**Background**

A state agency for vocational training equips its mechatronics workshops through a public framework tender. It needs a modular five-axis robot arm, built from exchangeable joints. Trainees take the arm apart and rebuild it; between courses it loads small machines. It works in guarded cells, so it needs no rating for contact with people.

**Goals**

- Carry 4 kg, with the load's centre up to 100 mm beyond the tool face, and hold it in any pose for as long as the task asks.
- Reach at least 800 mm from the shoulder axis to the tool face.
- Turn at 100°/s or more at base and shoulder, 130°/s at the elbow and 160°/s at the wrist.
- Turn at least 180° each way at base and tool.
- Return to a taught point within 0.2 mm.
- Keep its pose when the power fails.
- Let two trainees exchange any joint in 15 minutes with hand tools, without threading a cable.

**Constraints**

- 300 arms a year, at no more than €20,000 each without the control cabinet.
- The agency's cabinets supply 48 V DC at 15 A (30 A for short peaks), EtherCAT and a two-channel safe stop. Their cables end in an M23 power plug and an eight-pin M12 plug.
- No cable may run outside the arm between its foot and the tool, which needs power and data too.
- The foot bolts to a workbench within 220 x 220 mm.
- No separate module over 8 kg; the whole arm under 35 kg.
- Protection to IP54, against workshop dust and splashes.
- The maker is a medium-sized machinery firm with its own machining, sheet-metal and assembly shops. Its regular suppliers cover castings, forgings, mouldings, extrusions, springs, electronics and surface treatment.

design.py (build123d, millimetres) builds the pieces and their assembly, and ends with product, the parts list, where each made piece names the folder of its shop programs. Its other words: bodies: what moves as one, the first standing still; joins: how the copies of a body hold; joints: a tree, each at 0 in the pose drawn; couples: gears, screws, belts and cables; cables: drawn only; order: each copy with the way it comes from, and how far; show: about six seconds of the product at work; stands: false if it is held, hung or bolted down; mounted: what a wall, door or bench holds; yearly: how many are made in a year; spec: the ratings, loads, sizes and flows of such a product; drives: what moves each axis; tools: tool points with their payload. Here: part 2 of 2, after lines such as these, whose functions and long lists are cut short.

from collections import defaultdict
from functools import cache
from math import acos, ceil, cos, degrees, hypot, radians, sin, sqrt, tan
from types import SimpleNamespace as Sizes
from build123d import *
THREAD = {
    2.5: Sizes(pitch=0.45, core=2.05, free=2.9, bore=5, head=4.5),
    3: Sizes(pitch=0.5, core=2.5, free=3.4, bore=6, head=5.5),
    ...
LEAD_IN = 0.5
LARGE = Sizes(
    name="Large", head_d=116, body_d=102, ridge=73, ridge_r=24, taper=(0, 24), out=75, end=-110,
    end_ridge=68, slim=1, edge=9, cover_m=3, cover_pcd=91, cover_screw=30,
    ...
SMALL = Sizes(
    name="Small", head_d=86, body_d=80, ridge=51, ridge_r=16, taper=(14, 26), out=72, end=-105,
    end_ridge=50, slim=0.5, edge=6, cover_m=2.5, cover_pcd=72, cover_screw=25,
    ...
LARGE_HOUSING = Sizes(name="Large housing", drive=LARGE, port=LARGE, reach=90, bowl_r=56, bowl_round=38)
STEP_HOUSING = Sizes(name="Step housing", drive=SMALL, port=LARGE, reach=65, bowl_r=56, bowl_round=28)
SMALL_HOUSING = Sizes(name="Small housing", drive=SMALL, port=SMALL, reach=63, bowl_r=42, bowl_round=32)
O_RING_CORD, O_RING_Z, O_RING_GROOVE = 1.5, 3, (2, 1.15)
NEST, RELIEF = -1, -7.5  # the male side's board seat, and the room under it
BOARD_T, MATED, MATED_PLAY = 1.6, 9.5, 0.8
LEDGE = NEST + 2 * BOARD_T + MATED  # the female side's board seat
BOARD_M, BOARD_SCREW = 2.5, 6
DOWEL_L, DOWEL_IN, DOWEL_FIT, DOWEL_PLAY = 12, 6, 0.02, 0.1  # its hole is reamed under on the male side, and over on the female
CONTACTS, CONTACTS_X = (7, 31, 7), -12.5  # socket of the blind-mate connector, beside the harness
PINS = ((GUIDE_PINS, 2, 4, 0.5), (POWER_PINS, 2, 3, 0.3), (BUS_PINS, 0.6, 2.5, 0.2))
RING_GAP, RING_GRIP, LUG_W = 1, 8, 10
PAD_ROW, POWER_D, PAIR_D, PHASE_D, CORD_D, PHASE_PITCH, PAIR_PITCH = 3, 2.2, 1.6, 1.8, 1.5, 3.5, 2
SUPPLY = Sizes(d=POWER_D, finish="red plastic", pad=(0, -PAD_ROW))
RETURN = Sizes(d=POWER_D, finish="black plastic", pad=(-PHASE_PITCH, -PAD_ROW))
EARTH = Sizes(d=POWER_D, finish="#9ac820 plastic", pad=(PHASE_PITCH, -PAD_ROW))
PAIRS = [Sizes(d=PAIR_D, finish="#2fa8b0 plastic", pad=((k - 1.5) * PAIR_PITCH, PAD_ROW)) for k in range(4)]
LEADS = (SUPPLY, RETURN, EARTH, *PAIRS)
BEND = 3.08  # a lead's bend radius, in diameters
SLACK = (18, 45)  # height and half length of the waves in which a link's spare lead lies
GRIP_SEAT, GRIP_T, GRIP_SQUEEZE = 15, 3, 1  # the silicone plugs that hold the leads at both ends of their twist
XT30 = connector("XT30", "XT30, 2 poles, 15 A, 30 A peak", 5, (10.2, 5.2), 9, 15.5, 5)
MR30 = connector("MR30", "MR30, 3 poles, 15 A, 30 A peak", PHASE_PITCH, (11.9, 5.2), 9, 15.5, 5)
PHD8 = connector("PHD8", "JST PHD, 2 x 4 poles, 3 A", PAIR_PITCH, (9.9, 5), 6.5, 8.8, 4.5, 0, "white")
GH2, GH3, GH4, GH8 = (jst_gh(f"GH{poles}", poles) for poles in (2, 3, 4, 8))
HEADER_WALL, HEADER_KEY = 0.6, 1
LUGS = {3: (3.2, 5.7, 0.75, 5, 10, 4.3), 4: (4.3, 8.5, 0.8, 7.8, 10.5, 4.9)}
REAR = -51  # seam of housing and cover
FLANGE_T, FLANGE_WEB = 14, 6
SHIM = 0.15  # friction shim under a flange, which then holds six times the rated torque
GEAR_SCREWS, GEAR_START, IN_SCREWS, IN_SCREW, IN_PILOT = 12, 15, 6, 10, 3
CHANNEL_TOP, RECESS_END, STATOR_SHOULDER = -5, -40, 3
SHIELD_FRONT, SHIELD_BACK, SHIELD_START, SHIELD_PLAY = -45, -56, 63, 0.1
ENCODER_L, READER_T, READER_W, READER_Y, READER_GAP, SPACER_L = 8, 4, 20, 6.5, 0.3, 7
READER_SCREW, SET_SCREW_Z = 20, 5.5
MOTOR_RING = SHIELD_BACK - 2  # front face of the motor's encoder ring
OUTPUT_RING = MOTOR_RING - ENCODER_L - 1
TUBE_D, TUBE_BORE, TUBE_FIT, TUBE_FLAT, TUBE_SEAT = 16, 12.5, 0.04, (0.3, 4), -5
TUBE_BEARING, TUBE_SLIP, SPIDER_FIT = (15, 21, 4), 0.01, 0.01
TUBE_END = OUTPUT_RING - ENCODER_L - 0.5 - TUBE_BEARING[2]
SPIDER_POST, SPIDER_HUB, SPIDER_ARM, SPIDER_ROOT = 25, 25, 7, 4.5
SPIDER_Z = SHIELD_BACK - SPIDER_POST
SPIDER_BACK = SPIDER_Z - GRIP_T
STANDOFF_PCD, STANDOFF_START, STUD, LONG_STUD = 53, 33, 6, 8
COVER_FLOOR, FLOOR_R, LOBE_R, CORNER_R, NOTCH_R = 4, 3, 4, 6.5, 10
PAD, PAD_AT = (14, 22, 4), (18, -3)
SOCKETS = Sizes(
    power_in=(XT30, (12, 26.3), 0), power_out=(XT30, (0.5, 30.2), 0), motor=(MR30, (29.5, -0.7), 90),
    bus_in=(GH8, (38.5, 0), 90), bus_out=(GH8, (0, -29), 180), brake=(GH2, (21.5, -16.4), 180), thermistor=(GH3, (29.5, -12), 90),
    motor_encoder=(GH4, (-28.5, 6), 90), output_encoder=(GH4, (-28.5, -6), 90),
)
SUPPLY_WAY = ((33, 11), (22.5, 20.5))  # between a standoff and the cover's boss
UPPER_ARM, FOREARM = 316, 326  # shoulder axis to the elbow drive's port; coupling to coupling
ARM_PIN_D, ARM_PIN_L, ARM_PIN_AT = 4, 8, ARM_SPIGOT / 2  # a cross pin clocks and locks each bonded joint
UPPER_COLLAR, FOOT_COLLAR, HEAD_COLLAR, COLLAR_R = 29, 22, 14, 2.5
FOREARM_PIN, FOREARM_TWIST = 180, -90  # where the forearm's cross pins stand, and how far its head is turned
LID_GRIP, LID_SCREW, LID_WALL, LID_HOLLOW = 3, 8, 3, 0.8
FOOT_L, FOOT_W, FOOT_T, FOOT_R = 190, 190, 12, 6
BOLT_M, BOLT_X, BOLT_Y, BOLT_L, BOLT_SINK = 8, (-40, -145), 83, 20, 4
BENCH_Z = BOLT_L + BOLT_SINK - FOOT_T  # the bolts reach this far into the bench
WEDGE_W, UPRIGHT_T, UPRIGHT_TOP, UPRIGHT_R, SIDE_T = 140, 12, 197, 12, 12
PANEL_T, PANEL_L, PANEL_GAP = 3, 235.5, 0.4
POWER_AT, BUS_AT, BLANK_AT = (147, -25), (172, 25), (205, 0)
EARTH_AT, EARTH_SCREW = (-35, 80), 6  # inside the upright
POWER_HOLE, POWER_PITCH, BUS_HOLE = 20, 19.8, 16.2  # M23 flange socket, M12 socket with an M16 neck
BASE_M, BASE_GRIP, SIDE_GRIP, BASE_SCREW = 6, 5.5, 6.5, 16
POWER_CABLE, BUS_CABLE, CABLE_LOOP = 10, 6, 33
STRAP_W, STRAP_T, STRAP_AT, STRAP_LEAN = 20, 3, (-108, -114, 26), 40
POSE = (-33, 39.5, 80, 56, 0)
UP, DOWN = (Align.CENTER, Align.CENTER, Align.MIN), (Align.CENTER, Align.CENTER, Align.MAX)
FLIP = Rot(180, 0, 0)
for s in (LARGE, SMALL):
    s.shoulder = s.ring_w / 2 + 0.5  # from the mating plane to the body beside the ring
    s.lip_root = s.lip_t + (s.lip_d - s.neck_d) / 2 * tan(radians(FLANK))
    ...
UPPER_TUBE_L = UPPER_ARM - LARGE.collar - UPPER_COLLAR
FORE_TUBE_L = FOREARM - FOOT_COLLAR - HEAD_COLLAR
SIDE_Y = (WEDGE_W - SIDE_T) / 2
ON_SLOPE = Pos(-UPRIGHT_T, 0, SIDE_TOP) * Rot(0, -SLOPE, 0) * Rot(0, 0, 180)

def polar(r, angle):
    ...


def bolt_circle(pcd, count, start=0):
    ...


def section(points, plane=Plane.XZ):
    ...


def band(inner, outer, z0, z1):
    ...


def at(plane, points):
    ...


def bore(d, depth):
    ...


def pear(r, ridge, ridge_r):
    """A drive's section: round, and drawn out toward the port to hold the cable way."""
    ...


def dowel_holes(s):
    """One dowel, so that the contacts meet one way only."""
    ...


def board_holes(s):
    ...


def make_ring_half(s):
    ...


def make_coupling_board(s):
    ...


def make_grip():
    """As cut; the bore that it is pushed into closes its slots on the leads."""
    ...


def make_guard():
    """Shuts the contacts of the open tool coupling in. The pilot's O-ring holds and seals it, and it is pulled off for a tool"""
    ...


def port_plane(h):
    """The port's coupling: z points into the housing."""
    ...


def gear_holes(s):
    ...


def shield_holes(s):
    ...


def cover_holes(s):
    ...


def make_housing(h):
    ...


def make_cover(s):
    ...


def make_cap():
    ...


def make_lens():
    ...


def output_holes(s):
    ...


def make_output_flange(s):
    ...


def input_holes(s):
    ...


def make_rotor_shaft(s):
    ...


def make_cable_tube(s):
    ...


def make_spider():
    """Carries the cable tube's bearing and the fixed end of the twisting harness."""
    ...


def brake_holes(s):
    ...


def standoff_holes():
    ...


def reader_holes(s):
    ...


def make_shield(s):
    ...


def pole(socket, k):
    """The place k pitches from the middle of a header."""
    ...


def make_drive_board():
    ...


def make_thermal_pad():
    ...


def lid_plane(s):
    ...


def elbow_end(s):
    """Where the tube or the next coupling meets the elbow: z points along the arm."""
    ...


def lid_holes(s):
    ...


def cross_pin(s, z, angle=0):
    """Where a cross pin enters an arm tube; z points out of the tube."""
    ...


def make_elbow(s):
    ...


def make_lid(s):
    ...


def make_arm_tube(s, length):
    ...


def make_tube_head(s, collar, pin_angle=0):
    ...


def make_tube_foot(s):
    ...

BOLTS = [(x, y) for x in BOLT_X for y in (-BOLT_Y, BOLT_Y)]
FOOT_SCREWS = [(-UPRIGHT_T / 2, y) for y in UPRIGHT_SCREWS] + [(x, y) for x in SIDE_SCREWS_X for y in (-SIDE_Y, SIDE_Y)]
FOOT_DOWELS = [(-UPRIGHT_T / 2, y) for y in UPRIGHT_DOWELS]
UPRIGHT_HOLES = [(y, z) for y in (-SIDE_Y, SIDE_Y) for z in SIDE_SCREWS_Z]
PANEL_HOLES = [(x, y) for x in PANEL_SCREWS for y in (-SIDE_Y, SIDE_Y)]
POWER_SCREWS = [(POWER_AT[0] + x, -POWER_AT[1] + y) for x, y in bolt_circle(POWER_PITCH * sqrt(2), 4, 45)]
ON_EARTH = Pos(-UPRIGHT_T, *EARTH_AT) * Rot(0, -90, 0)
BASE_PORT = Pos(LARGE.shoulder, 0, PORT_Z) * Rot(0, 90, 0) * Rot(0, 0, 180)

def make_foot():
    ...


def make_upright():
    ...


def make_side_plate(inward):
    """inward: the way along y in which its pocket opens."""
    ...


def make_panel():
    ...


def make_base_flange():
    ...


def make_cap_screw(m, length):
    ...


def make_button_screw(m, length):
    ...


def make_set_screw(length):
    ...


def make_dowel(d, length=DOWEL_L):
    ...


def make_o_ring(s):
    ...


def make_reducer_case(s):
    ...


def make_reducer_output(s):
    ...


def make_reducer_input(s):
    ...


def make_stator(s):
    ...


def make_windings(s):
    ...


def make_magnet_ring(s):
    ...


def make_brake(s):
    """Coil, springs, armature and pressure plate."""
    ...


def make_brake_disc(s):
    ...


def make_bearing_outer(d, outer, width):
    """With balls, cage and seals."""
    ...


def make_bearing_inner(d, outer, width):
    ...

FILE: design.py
def make_wave_spring(s):
    inner, outer, thick, high, _ = s.spring
    wave = (high - thick) / 2
    rim = lambda d: Edge.make_spline([(*polar(d / 2, a), wave + wave * cos(radians(3 * a))) for a in range(0, 360, 10)], periodic=True)
    with BuildPart() as spring:
        extrude(Face.make_surface_from_curves(rim(inner), rim(outer)), thick, dir=(0, 0, 1))
    return spring.part


def make_circlip(s):
    """It has no lugs, so that it bears on the bearing's inner ring alone."""
    groove, thick, width = s.clip
    with BuildPart() as clip:
        revolve(band(groove, groove + 2 * width, 0, thick), Axis.Z)
        Box(2 * width, groove, thick, align=(Align.CENTER, Align.MAX, Align.MIN), mode=Mode.SUBTRACT)
    return clip.part


def make_lip_seal(s):
    shaft, outer, w = s.neck_d / 2, s.seal_d / 2 + 0.15, s.seal_w
    with BuildPart() as seal:
        revolve(section([(outer, 0, 0.3), (outer, w), (shaft + 0.8, w), (shaft - 0.4, 1.6), (shaft + 0.5, 0.8), (shaft + 1.4, 1.2), (shaft + 1.8, w - 1.2), (outer - 1.3, w - 1.2), (outer - 1.3, 0)]), Axis.Z)
    return seal.part


def make_encoder_ring(s, d):
    """The magnet track on z = 0 to 3, the hub with its set screw above."""
    hub = d / 2 + 4
    with BuildPart() as ring:
        revolve(section([(d / 2, 0), (s.encoder_d / 2, 0), (s.encoder_d / 2, 3), (hub, 3), (hub, ENCODER_L), (d / 2, ENCODER_L, 0.3)]), Axis.Z)
        with Locations(Pos(hub, 0, SET_SCREW_Z) * Rot(0, 90, 0)):
            bore(3, 5)
    return ring.part


def make_reader(s):
    with BuildPart() as reader:
        with BuildSketch():
            with Locations((-s.encoder_d / 2 - READER_GAP, 0)):
                RectangleRounded(10.7, READER_W, 1.5, align=(Align.MAX, Align.CENTER))
        extrude(amount=READER_T)
        with Locations(reader_holes(s)):
            Hole(1.35)
    return reader.part


def make_spacer():
    with BuildPart() as spacer:
        revolve(band(2.7, 5, 0, SPACER_L), Axis.Z)
    return spacer.part


def make_friction_shim(s):
    with BuildPart() as shim:
        revolve(band(s.gear_shaft + 6, s.out_d - 2, 0, SHIM), Axis.Z)
        with Locations(output_holes(s)):
            Hole(THREAD[s.gear_m].free / 2)
    return shim.part


def make_standoff(length, stud):
    with BuildPart() as standoff:
        with BuildSketch():
            RegularPolygon(2.75, 6, major_radius=False)
        extrude(amount=length)
        Cylinder(1.5, stud, align=DOWN)
        with Locations((0, 0, length)):
            bore(3, STUD)
    return standoff.part


def make_module_socket():
    with BuildPart() as socket:
        with Locations((CONTACTS_X, 0)):
            Box(*CONTACTS, align=UP)
        for pins, d, deep, taper in PINS:
            with Locations(at(Plane.XY.offset(CONTACTS[2]), pins)):
                bore(d + 0.1, deep + 1)
                Cone(d / 2 + 0.05, d / 2 + 0.05 + taper, taper, align=DOWN, mode=Mode.SUBTRACT)
    return socket.part


def make_module_plug():
    """It hangs under its board."""
    base = MATED - CONTACTS[2] - MATED_PLAY
    with BuildPart() as plug:
        with Locations((CONTACTS_X, 0)):
            Box(*CONTACTS[:2], base, align=DOWN)
        for pins, d, deep, taper in PINS:
            with Locations(pins):
                Cylinder(d / 2, base + MATED_PLAY + deep, align=DOWN)
            chamfer(plug.edges(Select.LAST).group_by(Axis.Z)[0], taper)
    return plug.part


def plug_nose(c):
    """One corner is cut off as the key."""
    with BuildSketch() as sketch:
        Rectangle(c.size[0] - max(c.slim, 2 * HEADER_WALL), c.size[1] - 2 * HEADER_WALL)
        chamfer(sketch.vertices().sort_by_distance((*c.size, 0))[0], HEADER_KEY)
    return Plane.XY.offset(c.high - c.deep) * sketch.sketch


def make_header(c):
    with BuildPart() as header:
        Box(*c.size, c.high, align=UP)
        extrude(plug_nose(c), c.deep, dir=(0, 0, 1), mode=Mode.SUBTRACT)
    return header.part


def make_lead_plug(c):
    with BuildPart() as plug:
        extrude(plug_nose(c), c.deep, dir=(0, 0, 1))
        chamfer(plug.edges().group_by(Axis.Z)[0], 0.3)
        with BuildSketch(Plane.XY.offset(c.high)):
            RectangleRounded(c.size[0] - c.slim, c.size[1], 0.5)
        extrude(amount=c.mated - c.high)
    return plug.part


def make_power_socket():
    with BuildPart() as socket:
        with BuildSketch():
            RectangleRounded(26, 26, 3)
        extrude(amount=3)
        revolve(section([(0, -14), (POWER_HOLE / 2, -14), (POWER_HOLE / 2, 3), (10.5, 3), (10.5, 8), (11.5, 8), (11.5, 18), (0, 18)]), Axis.Z)
        with Locations(bolt_circle(POWER_PITCH * sqrt(2), 4, 45)):
            Hole(1.4)
    return socket.part


def make_power_plug():
    """Coupling nut, shell, and a saddle with two screws that clamps the cable."""
    with BuildPart() as plug:
        revolve(section([(11.5, 9), (17, 9, 1), (17, 30, 1.5), (12, 30), (11, 44), (9, 52), (9, 66, 1.5), (6, 66), (5.5, 74), (0, 74), (0, 18), (11.5, 18)]), Axis.Z)
        with Locations((0, 0, 61)):
            Box(14, 28, 8)
            with GridLocations(0, 21, 1, 2), Locations(Rot(0, -90, 0)):
                Cylinder(2.75, 10, align=UP)
    return plug.part


def make_blanking_plug():
    """Shuts the panel's spare hole."""
    with BuildPart() as plug:
        revolve(section([(0, -9), (8, -9, LEAD_IN), (8, 0), (11, 0), (11, 10, 1.5), (0, 10)]), Axis.Z)
    return plug.part


def make_cable_strap():
    """Round the power cable, which lies on its axis, and the bus cable beside it."""
    with BuildPart() as strap:
        with BuildSketch():
            add(pear(POWER_CABLE / 2 + STRAP_T, POWER_CABLE / 2 + BUS_CABLE + STRAP_T, BUS_CABLE / 2 + STRAP_T))
            add(pear(POWER_CABLE / 2, POWER_CABLE / 2 + BUS_CABLE, BUS_CABLE / 2), mode=Mode.SUBTRACT)
        extrude(amount=STRAP_W / 2, both=True)
    return strap.part


def make_bus_socket():
    with BuildPart() as socket:
        with BuildSketch():
            RegularPolygon(9.5, 6, major_radius=False)
        extrude(amount=4)
        Cylinder(8, 15, align=DOWN)
        with Locations((0, 0, 4)):
            bore(12, 9)
    return socket.part


def make_bus_nut():
    with BuildPart() as nut:
        with BuildSketch():
            RegularPolygon(9.5, 6, major_radius=False)
            Circle(8, mode=Mode.SUBTRACT)
        extrude(amount=3)
    return nut.part


def make_bus_plug():
    with BuildPart() as plug:
        revolve(section([(0, -4), (6, -4), (6, 4), (7.5, 4), (7.5, 16), (7, 16), (7, 36), (4, 48), (0, 48)]), Axis.Z)
    return plug.part


def make_earth_lug(m):
    hole, ring, thick, neck, length, sleeve = LUGS[m]
    with BuildPart() as lug:
        with BuildSketch():
            Circle(ring / 2)
            Rectangle(neck + 1, 3, align=(Align.MAX, Align.CENTER))
            Circle(hole / 2, mode=Mode.SUBTRACT)
        extrude(amount=thick)
        with Locations((-neck - length / 2, 0, sleeve / 2 + 0.1)):
            Cylinder(sleeve / 2, length, rotation=(0, 90, 0))
    return lug.part


# ---------------------------------------------------------------- putting it together

places, bodies = defaultdict(list), defaultdict(list)
joins, joints, couples, drives, cables, groups = [], [], [], [], [], []
screw_sizes = {}


def put(piece, place, body):
    """Places a copy of the piece on a body, and gives the copy's name."""
    places[piece].append(place)
    bodies[body].append(name := f"{piece}-{len(places[piece])}")
    return name


def screws(m, length, spots, body, button=False):
    piece = f"{'Button' if button else 'Cap'} screw M{m}x{length}"
    screw_sizes[piece] = f"{'ISO7380' if button else 'ISO4762'} M{m}x{length}"
    return [put(piece, spot, body) for spot in spots]


def point(frame, *p):
    return [round(v, 3) for v in (frame * Pos(*p)).position]


def heading(frame, *d):
    return [round(v, 6) for v in ((frame * Pos(*d)).position - frame.position).normalized()]


def step(names, frame=None, way=(0, 0, 1), travel=30):
    names = [names] if isinstance(names, str) else names
    return {"put": names, "from": heading(frame, *way), "travel": travel} if frame else {"put": names}


def group(name, steps):
    groups.append({"group": name, "steps": steps})
    return f"@{name}"


def cable(d, finish, *stations):
    cables.append({"d": d, "finish": finish, "through": [[body, point(frame, *p), heading(frame, *way)] for body, frame, p, way in stations]})


def run(d, body, frame, *corners):
    """A lead's stations: straight from corner to corner, and bent round each."""
    p = [Vector(*corner) for corner in corners]
    stations = [(p[0], p[1] - p[0])]
    for before, corner, after in zip(p, p[1:], p[2:]):
        come, go = (corner - before).normalized(), (after - corner).normalized()
        if (angle := come.get_angle(go)) > 1:
            reach, count = BEND * d * tan(radians(angle / 2)), ceil(angle / 31)
            bend = Edge.make_tangent_arc(corner - come * reach, come, corner + go * reach)
            stations += [(bend @ (k / count), bend % (k / count)) for k in range(count + 1)]
    stations.append((p[-1], p[-1] - p[-2]))
    return [(body, frame, *here) for k, here in enumerate(stations) if k == 0 or (here[0] - stations[k - 1][0]).length > 0.2]


def lay(d, finish, body, frame, *corners):
    cable(d, finish, *run(d, body, frame, *corners))


def out_of_lug(m, place, more=0):
    *_, neck, length, sleeve = LUGS[m]
    return point(place, -neck - length - more, 0, sleeve / 2)


def behind_plug(lead, more=0):
    """Where a link's or the base's lead enters its plug, behind a male coupling."""
    return *lead.pad, NEST - (PHD8 if lead in PAIRS else MR30).mated - more


def connect(c, place, board, body):
    """A header on a board, and the plug in it."""
    header, plug = put(f"{c.name} header", place, body), put(f"{c.name} plug", place, body)
    joins.extend([[header, board, "solder"], [plug, header, "press"]])
    return header, plug


def fit_male(s, frame, holder, body, plugged=True):
    """In links and base the leads are plugged to the board's back before it goes in. A drive's board brings its leads with it."""
    seat = frame * Pos(0, 0, NEST)
    dowels = [put(f"{s.name} dowel", frame * Pos(x, y, -DOWEL_IN), body) for x, y in dowel_holes(s)]
    o_ring = put(f"{s.name} O-ring", frame * Pos(0, 0, O_RING_Z), body)
    board, contacts = put(f"{s.name} coupling board", seat, body), put("Module socket", seat * Pos(0, 0, BOARD_T), body)
    joins.extend([[contacts, board, "solder"], *([dowel, holder, "press"] for dowel in dowels)])
    steps = [step(board), step(contacts, seat)]
    if plugged:
        headers, plugs = zip(*(connect(c, seat * Pos(0, y) * FLIP, board, body) for c, y in ((MR30, -PAD_ROW), (PHD8, PAD_ROW))))
        steps += [step(list(names), seat, (0, 0, -1)) for names in (headers, plugs)]
    fixing = screws(BOARD_M, BOARD_SCREW, [seat * Pos(x, y, BOARD_T) for x, y in board_holes(s)], body)
    return [step(dowels, frame), step(o_ring, frame), step(group(f"soldered {board}", steps), seat, travel=40), step(fixing, seat)]


def fit_female(s, frame, body):
    """The board brings its leads with it; their plugs go in first."""
    seat, out = frame * Pos(0, 0, LEDGE - BOARD_T), (0, 0, -1)
    board, contacts = put(f"{s.name} coupling board", seat, body), put("Module plug", seat, body)
    joins.append([contacts, board, "solder"])
    fixing = screws(BOARD_M, BOARD_SCREW, [seat * Pos(x, y) * FLIP for x, y in board_holes(s)], body)
    return [step(group(f"soldered {board}", [step(board), step(contacts, seat, out)]), seat, out), step(fixing, seat, out)]


def clamp(s, frame, turn, module, male, female, body, swung=False):
    """Sets a module on a coupling and closes the ring, whose splits stand at the given angle."""
    sides = [frame * Rot(0, 0, turn + k * 180) for k in (0, 1)]
    halves = [put(f"{s.name} ring half", side, body) for side in sides]
    fixing = screws(s.ring_m, s.ring_screw, [side * Pos(s.ring_screw_r, RING_GAP / 2 + RING_GRIP, 0) * Rot(-90, 0, 0) for side in sides], body)
    joins.extend([half, lip, "clamp"] for half in halves for lip in (male, female))
    closing = [step(name, side, (0, 1, 0), 70) for names in (halves, fixing) for name, side in zip(names, sides)]
    if swung:  # the first half goes on from the free side and is swung round
        closing[0] = {**step(halves[0], sides[0], (-1, 0, 0), 70), "turn": {"at": point(frame, 0, 0, 0), "axis": heading(frame, 0, 0, 1), "angle": 90}}
    return [step(module, frame, travel=40), *closing]


def wire_drive(h, frame, turn, fixed, moving):
    s, port, wall, up = h.drive, h.reach - LEDGE, h.drive.bore_d / 2, (0, 0, 1)

    def into(socket, k, z=None):
        """The last corners: over a pole of a plug on the drive board, and down into it."""
        top = s.board_z + socket[0].mated
        return [(*pole(socket, k), height) for height in (z or top + 5, top)]

    def along_ridge(lead):
        """From the port's board down the cable way, in which the bundle makes a quarter turn."""
        z, y = lead.pad
        return [(port, y, z), (s.channel_x - z, y, z), *(point(Pos(s.channel_x, 0) * Rot(0, 0, -30 * k), -z, y, REAR + 10 * (3 - k)) for k in range(4))]

    def through_tube(lead, *corners):
        """Under the spider, through its grip, and loose up the tube to the flange's grip. In the middle of the axis's range the leads lie straight."""
        (x, y), grip = lead.pad, s.out + NEST - GRIP_T
        held = run(lead.d, fixed, frame, *corners, *((*p, SPIDER_BACK - BEND * lead.d) for p in (corners[-1][:2], (-x, -y))), (-x, -y, SPIDER_Z))
        twisted = [(body, frame * Rot(0, 0, 180 + (turn - 180) * k / 3), (x, y, SPIDER_Z + k * (grip - SPIDER_Z) / 3), up) for k, body in enumerate((fixed, moving, moving), 1)]
        cable(lead.d, lead.finish, *held, *twisted, (moving, frame * Rot(0, 0, turn), (x, y, s.out + NEST), up))

    def from_plug(lead, socket, k):
        """Out of a plug at the rim, and in a loop back between two arms of the spider."""
        (x, y, z), plug = into(socket, k, max(s.board_z + socket[0].mated, SPIDER_BACK) + BEND * lead.d + 1)
        through_tube(lead, plug, (x, y, z), ((x - lead.pad[0]) / 2, (y - lead.pad[1]) / 2, z))

    for lead, k, z in ((SUPPLY, -0.5, SHIELD_BACK - 7), (RETURN, 0.5, SHIELD_BACK - 10)):
        ridge = along_ridge(lead)
        lay(lead.d, lead.finish, fixed, frame, *ridge, *((*p, z) for p in (ridge[-1][:2], *SUPPLY_WAY)), *into(SOCKETS.power_in, k, z))
        from_plug(lead, SOCKETS.power_out, k)
    for lead, k in zip(PAIRS, (-3, -1, 1, 3)):
        ridge = along_ridge(lead)
        lay(lead.d, lead.finish, fixed, frame, *ridge, (*ridge[-1][:2], OUTPUT_RING), *into(SOCKETS.bus_in, k))
        from_plug(lead, SOCKETS.bus_out, k)
    lug = out_of_lug(3, Pos(*shield_holes(s)[0], SHIELD_BACK) * FLIP)
    through_tube(EARTH, lug, (-GRIP_SEAT / 2, *lug[1:]))

    coil, z, clear, side = (s.stator_d + s.gap_d) / 4 + 0.5, s.stack_z - s.coil, SHIELD_BACK - 3, -4.3
    for d, finish, x, y, socket, k in (*((PHASE_D, "orange silicone", wall + 4.5, 2.1 * k, SOCKETS.motor, k) for k in (-1, 0, 1)), (CORD_D, "white pvc", wall + 6, side, SOCKETS.thermistor, 0)):
        lay(d, finish, fixed, frame, (coil, y, z), (x, y, z - 5), (x, y, clear), *into(socket, k))
    lay(CORD_D, "blue pvc", fixed, frame, (sqrt(s.brake_d**2 / 4 - side**2), side, RECESS_END + 2), *((wall + 3.7, side, z) for z in (RECESS_END + 2, clear)), *into(SOCKETS.brake, 0))
    for way, socket in ((1, SOCKETS.motor_encoder), (-1, SOCKETS.output_encoder)):
        x, y, z = socket[1][0], way * READER_W / 2, SHIELD_BACK - SPACER_L - READER_T + way * READER_T / 2
        lay(CORD_D, "grey pvc", fixed, frame, (x, y, z), (x, y + 5 * way, z), (x, y + 5 * way, z - 7), *into(socket, 0))


def fit_drive(n, h, frame, turn, fixed, moving, speed, swing):
    """Builds drive n, which swings to either side of turn = 180. Gives its group, its housing, its output flange and the output's coupling."""
    s, rotor = h.drive, f"rotor {n}"
    size, z = s.name, lambda height: frame * Pos(0, 0, height)
    front = lambda names, travel=40: step(names, frame, (0, 0, 1), travel)
    back = lambda names, travel=40: step(names, frame, (0, 0, -1), travel)
    facing_back = lambda points, height: [frame * Pos(x, y, height) * FLIP for x, y in points]
    turned = frame * Rot(0, 0, turn)
    output = turned * Pos(0, 0, s.out)

    housing = put(h.name, frame, fixed)
    stator, windings = (put(f"{size} {part}", z(s.stack_z), fixed) for part in ("stator", "windings"))
    case, wave = put(f"{size} reducer case", z(s.seat), fixed), put(f"{size} reducer input", z(s.seat), rotor)
    hub = put(f"{size} reducer output", turned * Pos(0, 0, s.seat), moving)
    shaft, magnets = put(f"{size} rotor shaft", frame, rotor), put(f"{size} magnet ring", z(s.stack_z), rotor)
    gear = group(f"reducer {n}", [step([case, hub, wave]), back(shaft), back(screws(s.in_m, IN_SCREW, facing_back(input_holes(s), s.input - FLANGE_WEB), rotor), 90), back(magnets, 90)])

    flange, tube = put(f"{size} output flange", output, moving), put(f"{size} cable tube", turned, moving)
    spindle = group(f"output {n}", [step(flange), back(tube)])

    spider = put("Bearing spider", frame, fixed)
    tube_bearing = [put(f"Tube bearing {ring} ring", z(TUBE_END), body) for ring, body in (("outer", fixed), ("inner", moving))]
    steady = group(f"spider {n}", [step(spider), front(tube_bearing)])
    front_grip, rear_grip = put("Harness grip", output * Pos(0, 0, NEST - GRIP_T), moving), put("Harness grip", z(SPIDER_BACK) * Rot(0, 0, 180), fixed)

    board = put("Drive board", z(s.board_z - BOARD_T), fixed)
    headers, plugging = [], []
    for c, (x, y), angle in vars(SOCKETS).values():
        header, plug = connect(c, frame * Pos(x, y, s.board_z) * Rot(0, 0, angle), board, fixed)
        headers.append(header)
        plugging.append({"put": [plug], "path": [[length * v for v in heading(frame, *way)] for length, way in ((10, (0, 0, 1)), (50, (x, y, 0)))]})
    soldered = group(f"soldered {board}", [step(board), front(headers)])

    shield, brake, disc = put(f"{size} end shield", frame, fixed), put(f"{size} brake", frame, fixed), put(f"{size} brake disc", frame, rotor)
    braked = group(f"brake {n}", [step(shield), front([brake, disc]), back(screws(3, 12, facing_back(brake_holes(s), SHIELD_BACK + 4), fixed))])

    cover, cap, lens = put(f"{size} cover", frame, fixed), put("Cap", z(s.end), fixed), put("Lens", z(s.end), fixed)
    pad = put("Thermal pad", frame * Pos(*PAD_AT, s.end + COVER_FLOOR), fixed)
    closed = group(f"cover {n}", [step(cover), back(lens), back(cap), front(pad, 70)])

    lug, *others = facing_back(shield_holes(s), SHIELD_BACK)
    seal = put(f"{size} lip seal", z(s.front - s.seal_w), fixed)
    outer, inner = put(f"{size} bearing outer ring", z(SHIELD_BACK), fixed), put(f"{size} bearing inner ring", z(SHIELD_BACK), rotor)
    rings = [(f"{size} motor encoder ring", z(MOTOR_RING - ENCODER_L), s.bearing[0] / 2, rotor),
             (f"{size} output encoder ring", turned * Pos(0, 0, OUTPUT_RING) * FLIP, TUBE_BEARING[0] / 2 - TUBE_FLAT[0], moving)]
    encoders = [back([put("Reader spacer", spot, fixed) for spot in facing_back(reader_holes(s), SHIELD_BACK)])]
    for k, (piece, place, tip, body) in enumerate(rings):
        reader = put(piece.replace("ring", "reader"), z(SHIELD_BACK - SPACER_L - (k + 1) * READER_T), fixed)
        encoders += [back([put(piece, place, body), reader]), step(put("Set screw M3x4", place * Pos(tip + 4, 0, SET_SCREW_Z) * Rot(0, 90, 0), body), place, (1, 0, 0))]
    joins.extend([[stator, housing, "glue"], [magnets, shaft, "glue"], [cap, cover, "glue"], [lens, cover, "glue"]])
    joins.extend([[seal, housing, "press"], [inner, shaft, "press"], [tube, flange, "press"], [tube_bearing[0], spider, "press"], [front_grip, flange, "press"], [rear_grip, spider, "press"]])
    joins.append([pad, cover, "glue"])  # the pad sticks by its own tacky face

    module = group(f"drive {n}", [
        step(housing), front([stator, windings], 90), front(gear, 150),
        front(screws(s.gear_m, s.gear_screw, [frame * Pos(x, y, s.seat + s.gear_t) for x, y in gear_holes(s)], fixed)),
        front(seal), front(put(f"{size} friction shim", output * Pos(0, 0, -FLANGE_T), moving)), front(spindle, 170),
        front(screws(s.gear_m, s.out_screw, [output * Pos(x, y, FLANGE_WEB - FLANGE_T) for x, y in output_holes(s)], moving)),
        back(braked, 70), back(put(f"{size} wave spring", z(s.bearing_z), fixed)), back([outer, inner]), back(put(f"{size} circlip", z(SHIELD_BACK - s.clip[1]), rotor)),
        back(screws(3, 10, others, fixed)),  # the bearing has centred the shield
        *encoders, back(screws(2.5, READER_SCREW, facing_back(reader_holes(s), SHIELD_BACK - SPACER_L - 2 * READER_T), fixed)),
        back([put("Spider standoff", spot, fixed) for spot in facing_back(standoff_holes(), SHIELD_BACK)]), back(steady),
        back([put(f"{size} standoff", spot, fixed) for spot in facing_back(standoff_holes(), SPIDER_BACK)]),  # the tube has centred the spider
        *fit_female(h.port, frame * port_plane(h).location, fixed),
        front(front_grip), *fit_male(s, output, flange, moving, plugged=False), back(rear_grip),  # plugs and lug pass down the tube one after the other
        back(put("Earth lug M3", lug, fixed), 50), back(screws(3, 10, [lug * Pos(0, 0, LUGS[3][2])], fixed), 50),
        back(soldered), back(screws(3, 6, facing_back(standoff_holes(), s.board_z - BOARD_T), fixed, True)), *plugging,
        back(closed, 70), back(screws(s.cover_m, s.cover_screw, facing_back(cover_holes(s), REAR - s.cover_grip), fixed), 70)])

    hinge = {"type": "hinge", "on": fixed, "at": point(frame, 0, 0, 0), "axis": heading(frame, 0, 0, 1)}
    joints.extend([{"name": f"axis {n}", **hinge, "moves": moving, "range": [180 - turn - swing, 180 - turn + swing]}, {"name": f"motor {n}", **hinge, "moves": rotor}])
    couples.append({"follows": f"motor {n}", "drive": f"axis {n}", "ratio": -s.ratio, "between": [wave, hub], "unit": True})
    # Through their reducers (60 and 65% efficient) the motors give 134 and 55 N m all day; the reducers bear 140 and 51, and 229 and 70 at peak.
    rated, peak = (130, 200) if s is LARGE else (51, 70)
    drives.append({"joint": f"axis {n}", "by": [stator, magnets], "rated": rated, "peak": peak, "speed": speed, "brake": True})
    wire_drive(h, frame, turn, fixed, moving)
    return module, housing, flange, output


def on_port(frame, h):
    """The frame of a drive whose port sits on the given coupling."""
    return frame * port_plane(h).location.inverse()


def fit_elbow(s, piece, frame, body):
    elbow, top = put(piece, frame, body), frame * lid_plane(s).location
    lid = put(f"{piece} lid", top, body)
    fixing = screws(s.lid_m, LID_SCREW, [top * Pos(x, y, LID_GRIP) for x, y in lid_holes(s)], body)
    return elbow, [step(elbow), *fit_female(s, frame, body), step(lid, top), step(fixing, top)]


def pin_tube(s, piece, frame, length, ends, body):
    """An arm tube, bonded onto its two ends. The cross pins go in before the glue sets, and fix the twist to 0.04 degrees."""
    tube, spots = put(piece, frame, body), [frame * cross_pin(s, z) for z in (ARM_PIN_AT, length - ARM_PIN_AT)]
    pins = [put("Cross pin", spot * Pos(0, 0, -ARM_PIN_L), body) for spot in spots]
    joins.extend(join for pin, end in zip(pins, ends) for join in ([tube, end, "glue"], [pin, end, "press"]))
    return [step(tube, frame), step(ends[1], frame), step(pins, spots[0])]


def wire_link(body, start, end, elbow_z=None, tube=None):
    """The leads from a link's first coupling board to the plugs of its second. In a tube they have slack to be plugged outside it."""
    for lead in LEADS:
        (x, y), (wave, pitch) = lead.pad, SLACK
        corners = [point(start, x, y, LEDGE), point(start, x, y, elbow_z - x if elbow_z else pitch / 2)]
        if tube:
            corners += [point(tube, x, y + way * wave, 30 + k * pitch) for k, way in ((0, 0), (0.5, 1), (1.5, -1), (2.5, 1), (3.5, -1), (4, 0))]
        lay(lead.d, lead.finish, body, Location(), *corners, *(point(end, *behind_plug(lead, more)) for more in (10, 0)))


def fit_base(frame):
    body, port, slope = "base", frame * BASE_PORT, frame * ON_SLOPE
    foot, upright, flange = put("Foot plate", frame, body), put("Upright", frame, body), put("Base flange", port, body)
    dowels = [put("Large dowel", frame * Pos(x, y, FOOT_T - DOWEL_IN), body) for x, y in FOOT_DOWELS]
    lug, strap = frame * ON_EARTH, frame * Pos(*STRAP_AT) * Rot(0, 180 - STRAP_LEAN, 0)
    joins.extend([dowel, foot, "press"] for dowel in dowels)
    power, bus, blank = (slope * Pos(x, -y, PANEL_T) for x, y in (POWER_AT, BUS_AT, BLANK_AT))
    panel = group("socket panel", [
        step(put("Socket panel", slope, body)), step([put("Power socket", power, body), put("Bus socket", bus, body), put("Blanking cap", blank, body)], slope),
        step(screws(2.5, 6, [slope * Pos(x, y, PANEL_T + 3) for x, y in POWER_SCREWS], body), slope),
        step([put("Bus socket nut", spot * Pos(0, 0, -PANEL_T - 3), body) for spot in (bus, blank)], slope, (0, 0, -1))])
    base = group("base", [
        step(foot), step(dowels, frame), step(upright, frame), step([put("Front side plate", frame * Pos(0, -SIDE_Y), body), put("Back side plate", frame * Pos(0, SIDE_Y), body)], frame, (-1, 0, 1)),
        step(screws(BASE_M, BASE_SCREW, [frame * Pos(x, y, FOOT_T - BASE_GRIP) * FLIP for x, y in FOOT_SCREWS], body), frame, (0, 0, -1)),
        step(screws(5, BASE_SCREW, [frame * Pos(SIDE_GRIP - UPRIGHT_T, y, z) * Rot(0, 90, 0) for y, z in UPRIGHT_HOLES], body), port),
        step(put("Large friction shim", port * Pos(0, 0, -LARGE.shoulder), body), port), step(flange, port),
        step(screws(4, 16, [port * Pos(x, y, FLANGE_WEB - FLANGE_T) for x, y in output_holes(LARGE)], body), port),
        step(put("Earth lug M4", lug, body), lug), step(screws(4, EARTH_SCREW, [lug * Pos(0, 0, LUGS[4][2])], body), lug),
        step(panel, slope), step(screws(4, 10, [slope * Pos(x, y, PANEL_T) for x, y in PANEL_HOLES], body, True), slope), *fit_male(LARGE, port, flange, body)])
    bolts = screws(BOLT_M, BOLT_L, [frame * Pos(x, y, FOOT_T - BOLT_SINK) for x, y in BOLTS], body)
    plugs = step([put("Power plug", power, body), put("Bus plug", bus, body)], slope)
    # Inside, the leads hang slack, so that their plugs can be drawn out through the flange.
    contact = lambda socket, x, y, free: [point(socket, x, y, -14), point(socket, x, y, -14 - free)]
    starts = [contact(power, -3, 3, 60), contact(power, -3, -3, 60), [out_of_lug(4, lug), out_of_lug(4, lug, 25), point(lug, -43, 0, 25)], *(contact(bus, 0, -lead.pad[0], 45) for lead in PAIRS)]
    for lead, start in zip(LEADS, starts):
        behind = (52 if lead in PAIRS else 36) + 1.5 * lead.pad[0]
        lay(lead.d, lead.finish, body, Location(), *start, point(port, *lead.pad, -behind), point(port, *behind_plug(lead)))
    lay(EARTH.d, EARTH.finish, body, Location(), out_of_lug(4, lug), out_of_lug(4, lug, 45), *contact(power, 4, 0, 55)[::-1])
    # The cables from the controller loop over the foot, are strapped together, and leave by the bench's front edge.
    for d, finish, socket, out, x, y in ((POWER_CABLE, "black rubber", power, 74, 0, 88), (BUS_CABLE, "#2fa8b0 plastic", bus, 48, (POWER_CABLE + BUS_CABLE) / 2, 140)):
        loop = [point(socket, 0, 0, out), point(socket, 0, 0, out + CABLE_LOOP), point(socket, x, y, out + CABLE_LOOP)]
        lay(d, finish, body, Location(), *loop, *(point(strap, x, 0, z) for z in (-STRAP_W, 1.5 * STRAP_W)))
    return [step(base), step(bolts, frame), plugs, {"put": [put("Cable strap", strap, body)], "in_place": "wound"}], flange, port, [foot, *bolts]


FULL, ELBOW_RANGE = 270, 160
order, male, port, mounted = fit_base(Pos(-LARGE_HOUSING.reach - LARGE.shoulder, 0, BENCH_Z))

drive_1 = on_port(port, LARGE_HOUSING)
module, housing, flange, output_1 = fit_drive(1, LARGE_HOUSING, drive_1, 90 + POSE[0], "base", "turret", 120, FULL)
order += clamp(LARGE, port, 0, module, male, housing, "base")

drive_2, male = on_port(output_1, LARGE_HOUSING), flange
module, housing, flange, output_2 = fit_drive(2, LARGE_HOUSING, drive_2, 180 + POSE[1], "turret", "upper arm", 120, FULL)
order += clamp(LARGE, output_1, 210, module, male, housing, "turret", swung=True)

elbow, steps = fit_elbow(LARGE, "Shoulder elbow", output_2, "upper arm")
root = output_2 * elbow_end(LARGE).location
upper_end = root * Pos(0, 0, UPPER_ARM - LARGE.collar)
head = put("Upper arm head", upper_end, "upper arm")

module = group("upper arm link", [*steps, *pin_tube(LARGE, "Upper arm tube", root, UPPER_TUBE_L, (elbow, head), "upper arm"), *fit_male(LARGE, upper_end, head, "upper arm")])
order += clamp(LARGE, output_2, -100, module, flange, elbow, "upper arm")
wire_link("upper arm", output_2, upper_end, LARGE.elbow_z, root)

drive_3 = on_port(upper_end, STEP_HOUSING)
module, housing, flange, output_3 = fit_drive(3, STEP_HOUSING, drive_3, 180 + POSE[2], "upper arm", "forearm", 150, ELBOW_RANGE)
order += clamp(LARGE, upper_end, 250, module, head, housing, "upper arm")

elbow, steps = fit_elbow(SMALL, "Short elbow", output_3, "forearm")
root = output_3 * elbow_end(SMALL).location
order += clamp(SMALL, output_3, 90, group("short link", [*steps, *fit_male(SMALL, root, elbow, "forearm")]), flange, elbow, "forearm")
wire_link("forearm", output_3, root, SMALL.elbow_z)

fore_end = root * Pos(0, 0, FOREARM) * Rot(0, 0, FOREARM_TWIST)
foot, head = put("Forearm foot", root, "forearm"), put("Forearm head", fore_end, "forearm")
steps = pin_tube(SMALL, "Forearm tube", root * Pos(0, 0, FOOT_COLLAR) * Rot(0, 0, FOREARM_PIN), FORE_TUBE_L, (foot, head), "forearm")
module = group("forearm link", [step(foot), *steps, *fit_female(SMALL, root, "forearm"), *fit_male(SMALL, fore_end, head, "forearm")])
order += clamp(SMALL, root, 10, module, elbow, foot, "forearm")
wire_link("forearm", root, fore_end, tube=root)

drive_4 = on_port(fore_end, SMALL_HOUSING)
module, housing, flange, output_4 = fit_drive(4, SMALL_HOUSING, drive_4, 180 + POSE[3], "forearm", "wrist", 180, FULL)
order += clamp(SMALL, fore_end, 45, module, head, housing, "forearm")

drive_5, male = on_port(output_4, SMALL_HOUSING), flange
module, housing, tool_flange, tool_face = fit_drive(5, SMALL_HOUSING, drive_5, 180 + POSE[4], "wrist", "tool", 180, FULL)
order += clamp(SMALL, output_4, 90, module, male, housing, "wrist")

guard = put("Tool face guard", tool_face, "tool")
joins.append([guard, f"Small O-ring-{len(places['Small O-ring'])}", "press"])
order.append(step(guard, tool_face))


def copies(piece, shape):
    return [place * shape for place in places[piece]]


if __name__ == "__main__":
    assembly = Compound(children=[
        *copies("Foot plate", make_foot()),  # Foot plate
        *copies("Upright", make_upright()),  # Upright
        *copies("Base flange", make_base_flange()),  # Base flange
        *copies("Harness grip", make_grip()),  # Harness grip
        *copies("Bearing spider", make_spider()),  # Bearing spider
        *copies("Socket panel", make_panel()),  # Socket panel
        *copies("Front side plate", make_side_plate(1)),  # Front side plate
        *copies("Back side plate", make_side_plate(-1)),  # Back side plate
        *copies("Large coupling board", make_coupling_board(LARGE)),  # Large coupling board
        *copies("Large housing", make_housing(LARGE_HOUSING)),  # Large housing
        *copies("Large rotor shaft", make_rotor_shaft(LARGE)),  # Large rotor shaft
        *copies("Large output flange", make_output_flange(LARGE)),  # Large output flange
        *copies("Large cable tube", make_cable_tube(LARGE)),  # Large cable tube
        *copies("Large end shield", make_shield(LARGE)),  # Large end shield
        *copies("Large cover", make_cover(LARGE)),  # Large cover
        *copies("Cap", make_cap()),  # Cap
        *copies("Lens", make_lens()),  # Lens
        *copies("Thermal pad", make_thermal_pad()),  # Thermal pad
        *copies("Drive board", make_drive_board()),  # Drive board
        *copies("Large ring half", make_ring_half(LARGE)),  # Large ring half
        *copies("Shoulder elbow", make_elbow(LARGE)),  # Shoulder elbow
        *copies("Shoulder elbow lid", make_lid(LARGE)),  # Shoulder elbow lid
        *copies("Upper arm tube", make_arm_tube(LARGE, UPPER_TUBE_L)),  # Upper arm tube
        *copies("Upper arm head", make_tube_head(LARGE, UPPER_COLLAR)),  # Upper arm head
        *copies("Step housing", make_housing(STEP_HOUSING)),  # Step housing
        *copies("Small rotor shaft", make_rotor_shaft(SMALL)),  # Small rotor shaft
        *copies("Small output flange", make_output_flange(SMALL)),  # Small output flange
        *copies("Small cable tube", make_cable_tube(SMALL)),  # Small cable tube
        *copies("Small end shield", make_shield(SMALL)),  # Small end shield
        *copies("Small cover", make_cover(SMALL)),  # Small cover
        *copies("Small coupling board", make_coupling_board(SMALL)),  # Small coupling board
        *copies("Short elbow", make_elbow(SMALL)),  # Short elbow
        *copies("Short elbow lid", make_lid(SMALL)),  # Short elbow lid
        *copies("Small ring half", make_ring_half(SMALL)),  # Small ring half
        *copies("Forearm foot", make_tube_foot(SMALL)),  # Forearm foot
        *copies("Forearm tube", make_arm_tube(SMALL, FORE_TUBE_L)),  # Forearm tube
        *copies("Forearm head", make_tube_head(SMALL, HEAD_COLLAR, FOREARM_PIN - FOREARM_TWIST)),  # Forearm head
        *copies("Small housing", make_housing(SMALL_HOUSING)),  # Small housing
        *copies("Tool face guard", make_guard()),  # Tool face guard
        *copies("Large dowel", make_dowel(LARGE.dowel_d)),  # Large dowel
        *copies("Power socket", make_power_socket()),  # Power socket
        *copies("Bus socket", make_bus_socket()),  # Bus socket
        *copies("Bus socket nut", make_bus_nut()),  # Bus socket nut
        *copies("Large friction shim", make_friction_shim(LARGE)),  # Large friction shim
        *copies("Large O-ring", make_o_ring(LARGE)),  # Large O-ring
        *copies("Module socket", make_module_socket()),  # Module socket
        *copies("Earth lug M4", make_earth_lug(4)),  # Earth lug M4
        *copies("Power plug", make_power_plug()),  # Power plug
        *copies("Bus plug", make_bus_plug()),  # Bus plug
        *copies("Large stator", make_stator(LARGE)),  # Large stator
        *copies("Large windings", make_windings(LARGE)),  # Large windings
        *copies("Large reducer case", make_reducer_case(LARGE)),  # Large reducer case
        *copies("Large reducer input", make_reducer_input(LARGE)),  # Large reducer input
        *copies("Large reducer output", make_reducer_output(LARGE)),  # Large reducer output
        *copies("Large magnet ring", make_magnet_ring(LARGE)),  # Large magnet ring
        *copies("Large brake", make_brake(LARGE)),  # Large brake
        *copies("Large brake disc", make_brake_disc(LARGE)),  # Large brake disc
        *copies("Large lip seal", make_lip_seal(LARGE)),  # Large lip seal
        *copies("Large bearing outer ring", make_bearing_outer(*LARGE.bearing)),  # Large bearing outer ring
        *copies("Large bearing inner ring", make_bearing_inner(*LARGE.bearing)),  # Large bearing inner ring
        *copies("Reader spacer", make_spacer()),  # Reader spacer
        *copies("Large motor encoder reader", make_reader(LARGE)),  # Large motor encoder reader
        *copies("Large motor encoder ring", make_encoder_ring(LARGE, LARGE.bearing[0])),  # Large motor encoder ring
        *copies("Set screw M3x4", make_set_screw(4)),  # Set screw M3x4
        *copies("Large output encoder reader", make_reader(LARGE)),  # Large output encoder reader
        *copies("Large output encoder ring", make_encoder_ring(LARGE, TUBE_BEARING[0])),  # Large output encoder ring
        *copies("Large wave spring", make_wave_spring(LARGE)),  # Large wave spring
        *copies("Large circlip", make_circlip(LARGE)),  # Large circlip
        *copies("Earth lug M3", make_earth_lug(3)),  # Earth lug M3
        *copies("Module plug", make_module_plug()),  # Module plug
        *copies("Large standoff", make_standoff(LARGE.standoff, LONG_STUD)),  # Large standoff
        *copies("Small stator", make_stator(SMALL)),  # Small stator
        *copies("Small windings", make_windings(SMALL)),  # Small windings
        *copies("Small reducer case", make_reducer_case(SMALL)),  # Small reducer case
        *copies("Small reducer input", make_reducer_input(SMALL)),  # Small reducer input
        *copies("Small reducer output", make_reducer_output(SMALL)),  # Small reducer output
        *copies("Small magnet ring", make_magnet_ring(SMALL)),  # Small magnet ring
        *copies("Small brake", make_brake(SMALL)),  # Small brake
        *copies("Small brake disc", make_brake_disc(SMALL)),  # Small brake disc
        *copies("Small lip seal", make_lip_seal(SMALL)),  # Small lip seal
        *copies("Small bearing outer ring", make_bearing_outer(*SMALL.bearing)),  # Small bearing outer ring
        *copies("Small bearing inner ring", make_bearing_inner(*SMALL.bearing)),  # Small bearing inner ring
        *copies("Small motor encoder reader", make_reader(SMALL)),  # Small motor encoder reader
        *copies("Small motor encoder ring", make_encoder_ring(SMALL, SMALL.bearing[0])),  # Small motor encoder ring
        *copies("Small output encoder reader", make_reader(SMALL)),  # Small output encoder reader
        *copies("Small output encoder ring", make_encoder_ring(SMALL, TUBE_BEARING[0])),  # Small output encoder ring
        *copies("Small friction shim", make_friction_shim(SMALL)),  # Small friction shim
        *copies("Small wave spring", make_wave_spring(SMALL)),  # Small wave spring
        *copies("Small circlip", make_circlip(SMALL)),  # Small circlip
        *copies("Small dowel", make_dowel(SMALL.dowel_d)),  # Small dowel
        *copies("Small O-ring", make_o_ring(SMALL)),  # Small O-ring
        *copies("Small standoff", make_standoff(SMALL.standoff, LONG_STUD)),  # Small standoff
        *copies("Spider standoff", make_standoff(SPIDER_POST, STUD)),  # Spider standoff
        *copies("Tube bearing outer ring", make_bearing_outer(*TUBE_BEARING)),  # Tube bearing outer ring
        *copies("Tube bearing inner ring", make_bearing_inner(*TUBE_BEARING)),  # Tube bearing inner ring
        *copies("Cross pin", make_dowel(ARM_PIN_D, ARM_PIN_L)),  # Cross pin
        *copies("Blanking cap", make_blanking_plug()),  # Blanking cap
        *copies("Cable strap", make_cable_strap()),  # Cable strap
        *copies("XT30 header", make_header(XT30)),  # XT30 header
        *copies("XT30 plug", make_lead_plug(XT30)),  # XT30 plug
        *copies("MR30 header", make_header(MR30)),  # MR30 header
        *copies("MR30 plug", make_lead_plug(MR30)),  # MR30 plug
        *copies("PHD8 header", make_header(PHD8)),  # PHD8 header
        *copies("PHD8 plug", make_lead_plug(PHD8)),  # PHD8 plug
        *copies("GH2 header", make_header(GH2)),  # GH2 header
        *copies("GH2 plug", make_lead_plug(GH2)),  # GH2 plug
        *copies("GH3 header", make_header(GH3)),  # GH3 header
        *copies("GH3 plug", make_lead_plug(GH3)),  # GH3 plug
        *copies("GH4 header", make_header(GH4)),  # GH4 header
        *copies("GH4 plug", make_lead_plug(GH4)),  # GH4 plug
        *copies("GH8 header", make_header(GH8)),  # GH8 header
        *copies("GH8 plug", make_lead_plug(GH8)),  # GH8 plug
        *copies("Cap screw M2.5x6", make_cap_screw(2.5, 6)),  # Cap screw M2.5x6
        *copies("Cap screw M6x16", make_cap_screw(6, 16)),  # Cap screw M6x16
        *copies("Cap screw M5x16", make_cap_screw(5, 16)),  # Cap screw M5x16
        *copies("Cap screw M4x16", make_cap_screw(4, 16)),  # Cap screw M4x16
        *copies("Cap screw M4x6", make_cap_screw(4, 6)),  # Cap screw M4x6
        *copies("Button screw M4x10", make_button_screw(4, 10)),  # Button screw M4x10
        *copies("Cap screw M8x20", make_cap_screw(8, 20)),  # Cap screw M8x20
        *copies("Cap screw M3x10", make_cap_screw(3, 10)),  # Cap screw M3x10
        *copies("Cap screw M3x12", make_cap_screw(3, 12)),  # Cap screw M3x12
        *copies("Cap screw M4x12", make_cap_screw(4, 12)),  # Cap screw M4x12
        *copies("Cap screw M2.5x20", make_cap_screw(2.5, 20)),  # Cap screw M2.5x20
        *copies("Button screw M3x6", make_button_screw(3, 6)),  # Button screw M3x6
        *copies("Cap screw M3x30", make_cap_screw(3, 30)),  # Cap screw M3x30
        *copies("Cap screw M5x20", make_cap_screw(5, 20)),  # Cap screw M5x20
        *copies("Cap screw M3x8", make_cap_screw(3, 8)),  # Cap screw M3x8
        *copies("Cap screw M2.5x10", make_cap_screw(2.5, 10)),  # Cap screw M2.5x10
        *copies("Cap screw M2.5x25", make_cap_screw(2.5, 25)),  # Cap screw M2.5x25
        *copies("Cap screw M2.5x8", make_cap_screw(2.5, 8)),  # Cap screw M2.5x8
    ])


# ---------------------------------------------------------------- the product

SILVER, BLACK, TEAL = "satin anodised aluminium", "#2a2830 anodised aluminium", "#2fb0a0 anodised aluminium"
pieces = {piece: {"bought": size, "finish": "blackened steel"} for piece, size in screw_sizes.items()}


def made(piece, finish=SILVER, material="aluminium 6061-T6"):
    pieces[piece] = {"folder": piece.lower().replace(" ", "_"), "material": material, "finish": finish}


def bought(piece, name, material, finish, grams, threads=(), **more):
    pieces[piece] = {"bought": name, "material": material, "finish": finish, "grams": grams, **more}
    if threads:
        pieces[piece]["threads"] = list(threads)


def threads(m, points, z0, z1, male=False, pitch=None):
    return [{"male": male, "d": m, "pitch": pitch or THREAD[m].pitch, "from": [x, y, z0], "to": [x, y, z1]} for x, y in points]


for piece in ("Large housing", "Step housing", "Small housing", "Shoulder elbow", "Shoulder elbow lid", "Short elbow", "Short elbow lid",
              "Upper arm tube", "Upper arm head", "Forearm foot", "Forearm tube", "Forearm head", "Base flange", "Foot plate", "Bearing spider"):
    made(piece)
made("Upright", BLACK)
made("Front side plate", BLACK)
made("Back side plate", BLACK)
made("Socket panel", BLACK, "aluminium 5052-H32")
made("Cap", "black plastic", "acrylic")
made("Lens", "white plastic", "acrylic")
made("Thermal pad", "grey rubber", "silicone")
made("Harness grip", "grey rubber", "silicone")
made("Tool face guard", "grey plastic", "acetal (POM)")
made("Drive board", "green", "FR4")

AXIS = [(0, 0)]
# Reducers (slim flange, wide input end), motors, brakes, encoders and seals are the makers' variants for hollow robot joints
for s, reducer, motor, brake, grams in (
    (LARGE, "strain wave reducer, hollow high-torque unit 25, 160 to 1, 140 N m average, 229 N m peak, 408 N m momentary, crossed roller output", "frameless torque motor 85 x 13, bore 51, 1.4 N m, wound for 3300 rpm on 48 V, 13 A, with thermistor",
     "spring-applied hollow-shaft brake 1.2 N m, 24 V, 9 W, bore 33, 76 x 20", (1350, 420, 200, 164, 168, 120, 420, 45, 14, 10, 16, 45, 40)),
    (SMALL, "strain wave reducer, hollow high-torque unit 17, 120 to 1, 51 N m average, 70 N m peak, 112 N m momentary, crossed roller output", "frameless torque motor 60 x 14, bore 36, 0.7 N m, wound for 4000 rpm on 48 V, 8 A, with thermistor",
     "spring-applied hollow-shaft brake 0.7 N m, 24 V, 9 W, bore 22, 56 x 20", (620, 200, 90, 120, 45, 55, 230, 25, 11, 7, 8, 30, 26)),
):
    size, g, bearing = s.name, iter(grams), "sealed thin section ball bearing {} x {} x {}".format(*s.bearing)
    for part in ("output flange", "cable tube", "end shield", "cover"):
        made(f"{size} {part}")
    made(f"{size} ring half", TEAL)
    made(f"{size} rotor shaft", "blackened steel", "alloy steel 42CrMo4")
    made(f"{size} coupling board", "green", "FR4")
    bought(f"{size} reducer case", reducer, "alloy steel", "grey steel", next(g))
    bought(f"{size} reducer output", reducer, "bearing steel", "bright steel", next(g), threads(s.gear_m, output_holes(s), s.gear_out, s.gear_out - 2 * s.gear_m))
    bought(f"{size} reducer input", reducer, "alloy steel", "bright steel", next(g), threads(s.in_m, input_holes(s), -s.gear_in, 5 - s.gear_in))
    bought(f"{size} stator", motor, "laminated silicon steel", "steel", next(g))
    bought(f"{size} windings", motor, "copper, potted", "copper", next(g))
    bought(f"{size} magnet ring", motor, "steel ring with neodymium magnets", "nickel", next(g))
    bought(f"{size} brake", brake, "mild steel S235", "zinc steel", next(g), threads(3, brake_holes(s), SHIELD_FRONT, SHIELD_FRONT + 7))
    bought(f"{size} brake disc", brake, "steel hub, disc with linings", "black linings", next(g))
    bought(f"{size} bearing outer ring", bearing, "bearing steel", "ground steel", next(g))
    bought(f"{size} bearing inner ring", bearing, "bearing steel", "ground steel", next(g))
    bought(f"{size} lip seal", f"rotary shaft seal {s.neck_d} x {s.seal_d} x {s.seal_w}, nbr", "rubber", "black rubber", next(g))
    for job, d, turns in (("motor", s.bearing[0], "single-turn"), ("output", TUBE_BEARING[0], "multi-turn with a non-volatile counter")):
        encoder = f"magnetic encoder ring and reader {s.encoder_d}, bore {d}, absolute 19 bit, {turns}, BiSS-C, 5 V"
        bought(f"{size} {job} encoder ring", encoder, "stainless steel", "black magnetic rim on steel", next(g), [{"male": False, "d": 3, "pitch": 0.5, "from": [d / 2 + 4, 0, SET_SCREW_Z], "to": [d / 2, 0, SET_SCREW_Z]}])
        bought(f"{size} {job} encoder reader", encoder, "potted board", "black plastic", 2)
    bought(f"{size} wave spring", "wave spring washer {1} x {0} x {2}, {4} high when free, {5} N at {3}".format(*s.spring, 75 if s is LARGE else 50), "spring steel", "bright steel", 1, flexible=True)
    bought(f"{size} circlip", f"shaft snap ring SW {s.bearing[0]} x {s.clip[1]}, a circlip without lugs, groove {s.clip[0]} x {s.clip[1] + 0.1:.1f}", "spring steel", "blackened spring steel", 2.5 if s is LARGE else 1, flexible=True)
    bought(f"{size} friction shim", f"diamond-coated friction shim {s.gear_shaft + 6} x {s.out_d - 2} x {SHIM}, {GEAR_SCREWS} holes on {s.out_pcd}", "spring steel", "nickel", 3 if s is LARGE else 1.5)
    pieces[f"{size} dowel"] = {"bought": f"ISO2338 {s.dowel_d}x{DOWEL_L}"}
    pieces[f"{size} O-ring"] = {"bought": f"ORING {s.pilot_d - 2 * O_RING_CORD:g}x{O_RING_CORD}", "material": "rubber NBR"}
for piece, length, stud, grams in (("Spider standoff", SPIDER_POST, STUD, 1.8), ("Large standoff", LARGE.standoff, LONG_STUD, 1.2), ("Small standoff", SMALL.standoff, LONG_STUD, 0.9)):
    bought(piece, f"hexagon spacer bolt M3, {length} long, stud {stud} mm, aluminium", "aluminium", "aluminium", grams, threads(3, AXIS, 0, -stud, True) + threads(3, AXIS, length, length - STUD))
for ring, grams in (("outer", 2.2), ("inner", 1.3)):
    bought(f"Tube bearing {ring} ring", "sealed thin section ball bearing {} x {} x {}".format(*TUBE_BEARING), "bearing steel", "ground steel", grams)
for c, grams in ((XT30, 0.9), (MR30, 1.2), (PHD8, 0.3), (GH2, 0.1), (GH3, 0.1), (GH4, 0.15), (GH8, 0.25)):
    bought(f"{c.name} header", f"upright board header {c.sold_as}", "PA6", f"{c.colour} plastic", grams)
    bought(f"{c.name} plug", f"cable plug {c.sold_as}", "PA6", f"{c.colour} plastic", grams)
pieces["Cross pin"] = {"bought": f"ISO2338 {ARM_PIN_D}x{ARM_PIN_L}"}
pieces["Set screw M3x4"] = {"bought": "ISO4026 M3x4"}
bought("Reader spacer", f"round spacer M2.5 x {SPACER_L}, bore 2.7, outside 5, aluminium", "aluminium", "aluminium", 0.3)
bought("Module socket", "blind-mate board socket, floating 0.5 each way, 3 power contacts 25 A and 8 signal contacts, 60 V", "PBT-GF30", "black plastic", 5)
bought("Module plug", "blind-mate board header, 2 guide posts, 3 power pins 25 A and 8 signal pins, 60 V", "PBT-GF30", "gold", 3)
bought("Power socket", "M23 flange socket, 2 power contacts and earth, 28 A", "zinc", "nickel", 40, threads(23, AXIS, 18, 8, True, 1))
bought("Power plug", "M23 cable plug, 2 power contacts and earth, 28 A", "zinc", "black plastic", 85, threads(23, AXIS, 9, 18, False, 1))
bought("Bus socket", "M12 panel socket, 8 pins, front mount, 30 V, 2 A", "brass", "nickel", 21, threads(16, AXIS, 0, -15, True, 1.5) + threads(12, AXIS, 4, -5, False, 1))
bought("Bus socket nut", "panel nut M16 x 1.5, 19 across flats", "brass", "nickel", 3, threads(16, AXIS, 0, 3, False, 1.5))
bought("Blanking cap", "blanking cap M16 x 1.5", "PA6", "black plastic", 5, threads(16, AXIS, 0, -9, True, 1.5))
bought("Cable strap", f"hook-and-loop cable strap, {STRAP_W} wide", "fabric", "black fabric", 2)
bought("Bus plug", "M12 moulded cable plug, 8 pins", "TPU on brass", "black plastic", 18, threads(12, AXIS, 4, -4, True, 1))
bought("Earth lug M3", "insulated earth lug for an M3 screw and 1.5 mm2", "copper", "tin", 0.6)
bought("Earth lug M4", "insulated earth lug for an M4 screw and 2.5 mm2", "copper", "tin", 1)

product = {
    "name": "Modular five-axis robot arm",
    "yearly": 300,
    "pieces": pieces,
    "bodies": {"base": bodies["base"], **bodies},
    # Screws, but for those of rings and bench, are set with threadlocker, and covers, lids and panel lie on liquid gasket. Neither is a join
    "joins": joins,
    # The ranges are what the harness allows: its loose leads twist over 149 mm between two grips, which takes up 1.6 of the 3 mm that they are cut long.
    # The output encoders count the turns. Within the ranges the controller keeps the arm off the bench, the base and itself
    "joints": joints,
    "couples": couples,
    # Stretched out with its payload, the arm asks 108 N m of axis 2 and 49 of axis 3, or 112 and 53 with the load's centre 100 mm further out.
    # The rated torques are means over a cycle, which the thermistors watch; the peak torques leave 6 rad/s2 or more for speeding up.
    # The brakes alone hold 192 and 84 N m at the joint, over 1.5 times those loads. A stop is ramped down by the cabinet before they fall in.
    # Only a power cut brakes from full speed: the reducers then carry 219 and 106 N m at most, of the 408 and 112 that they bear for a moment.
    "drives": drives,
    # A tool is clamped to the last coupling by a ring of its own.
    "tools": [{"on": tool_flange, "at": point(tool_face, 0, 0, 0), "payload_kg": 4}],
    # Rails, all from the controller's cabinet, which holds the 16 A fuse and the clamp for braking energy. No mains comes into the arm.
    #   48 V, 15 A (30 at peak): power plug, then the red and black 1.5 mm2 leads through every coupling, drive board and cable tube.
    #   Earth: power plug, the lug in the base, one screw of every coupling board, and a green lead past each drive's bearings to its end shield.
    #   Four teal pairs, from the bus plug along the same way: two for EtherCAT, and two for the stop channels, their 0 V and the release line.
    #   Two 24 V stop channels, 6 mA a drive, from a floating supply; they reach each board through optocouplers, which are dark under 12 V.
    #   The stop button is on the cabinet; either channel cuts the supply of the bridge's and the brake's drivers, and the brakes fall in.
    #   Release line, 24 V, 0.5 A, from the cabinet's battery through a key switch: a magnet held to a drive's cap then lifts that brake alone.
    #   On each drive board, by step-down converters: 12 V, 1 A for the drivers; 5 V, 0.5 A for the encoders; 3.3 V, 0.4 A for the chips.
    # In each drive: motor (13 or 8 A, 20 A peak) on the three-phase bridge with a shunt and amplifier a phase, orange leads; its thermistor, white
    # lead; brake (24 V, 0.4 A, pulsed from 48 V) between two switches, fused and read back, blue lead; motor and output encoder on two BiSS
    # inputs, grey leads; status light on the board behind the lens.
    "cables": cables,
    # A drive's board, harness and encoders are reached through its cover; drive 1's faces the bench, so the base's ring is opened first.
    # The brakes only hold, and don't wear. For a fault of brake, motor or reducer the module is exchanged whole.
    "order": groups + order,
    "show": [{"move": {f"axis {n}": angle for n, angle in enumerate(angles, 1)}, "seconds": seconds} for angles, seconds in (
        ((20, -68, 55, -56, 130), 1.2),
        ((20, -80, 59.5, -56, 130), 0.5),
        ((55, -50, 10, 20, 30), 0.9),
        ((120, -68, 55, -56, -142), 1.5),
        ((120, -80, 59.5, -56, -142), 0.5),
        ((0, 0, 0, 0, 0), 1.6),
    )],
    "stands": False,
    "mounted": mounted,
    "spec": {"grams": 25000, "volts": 48},
}
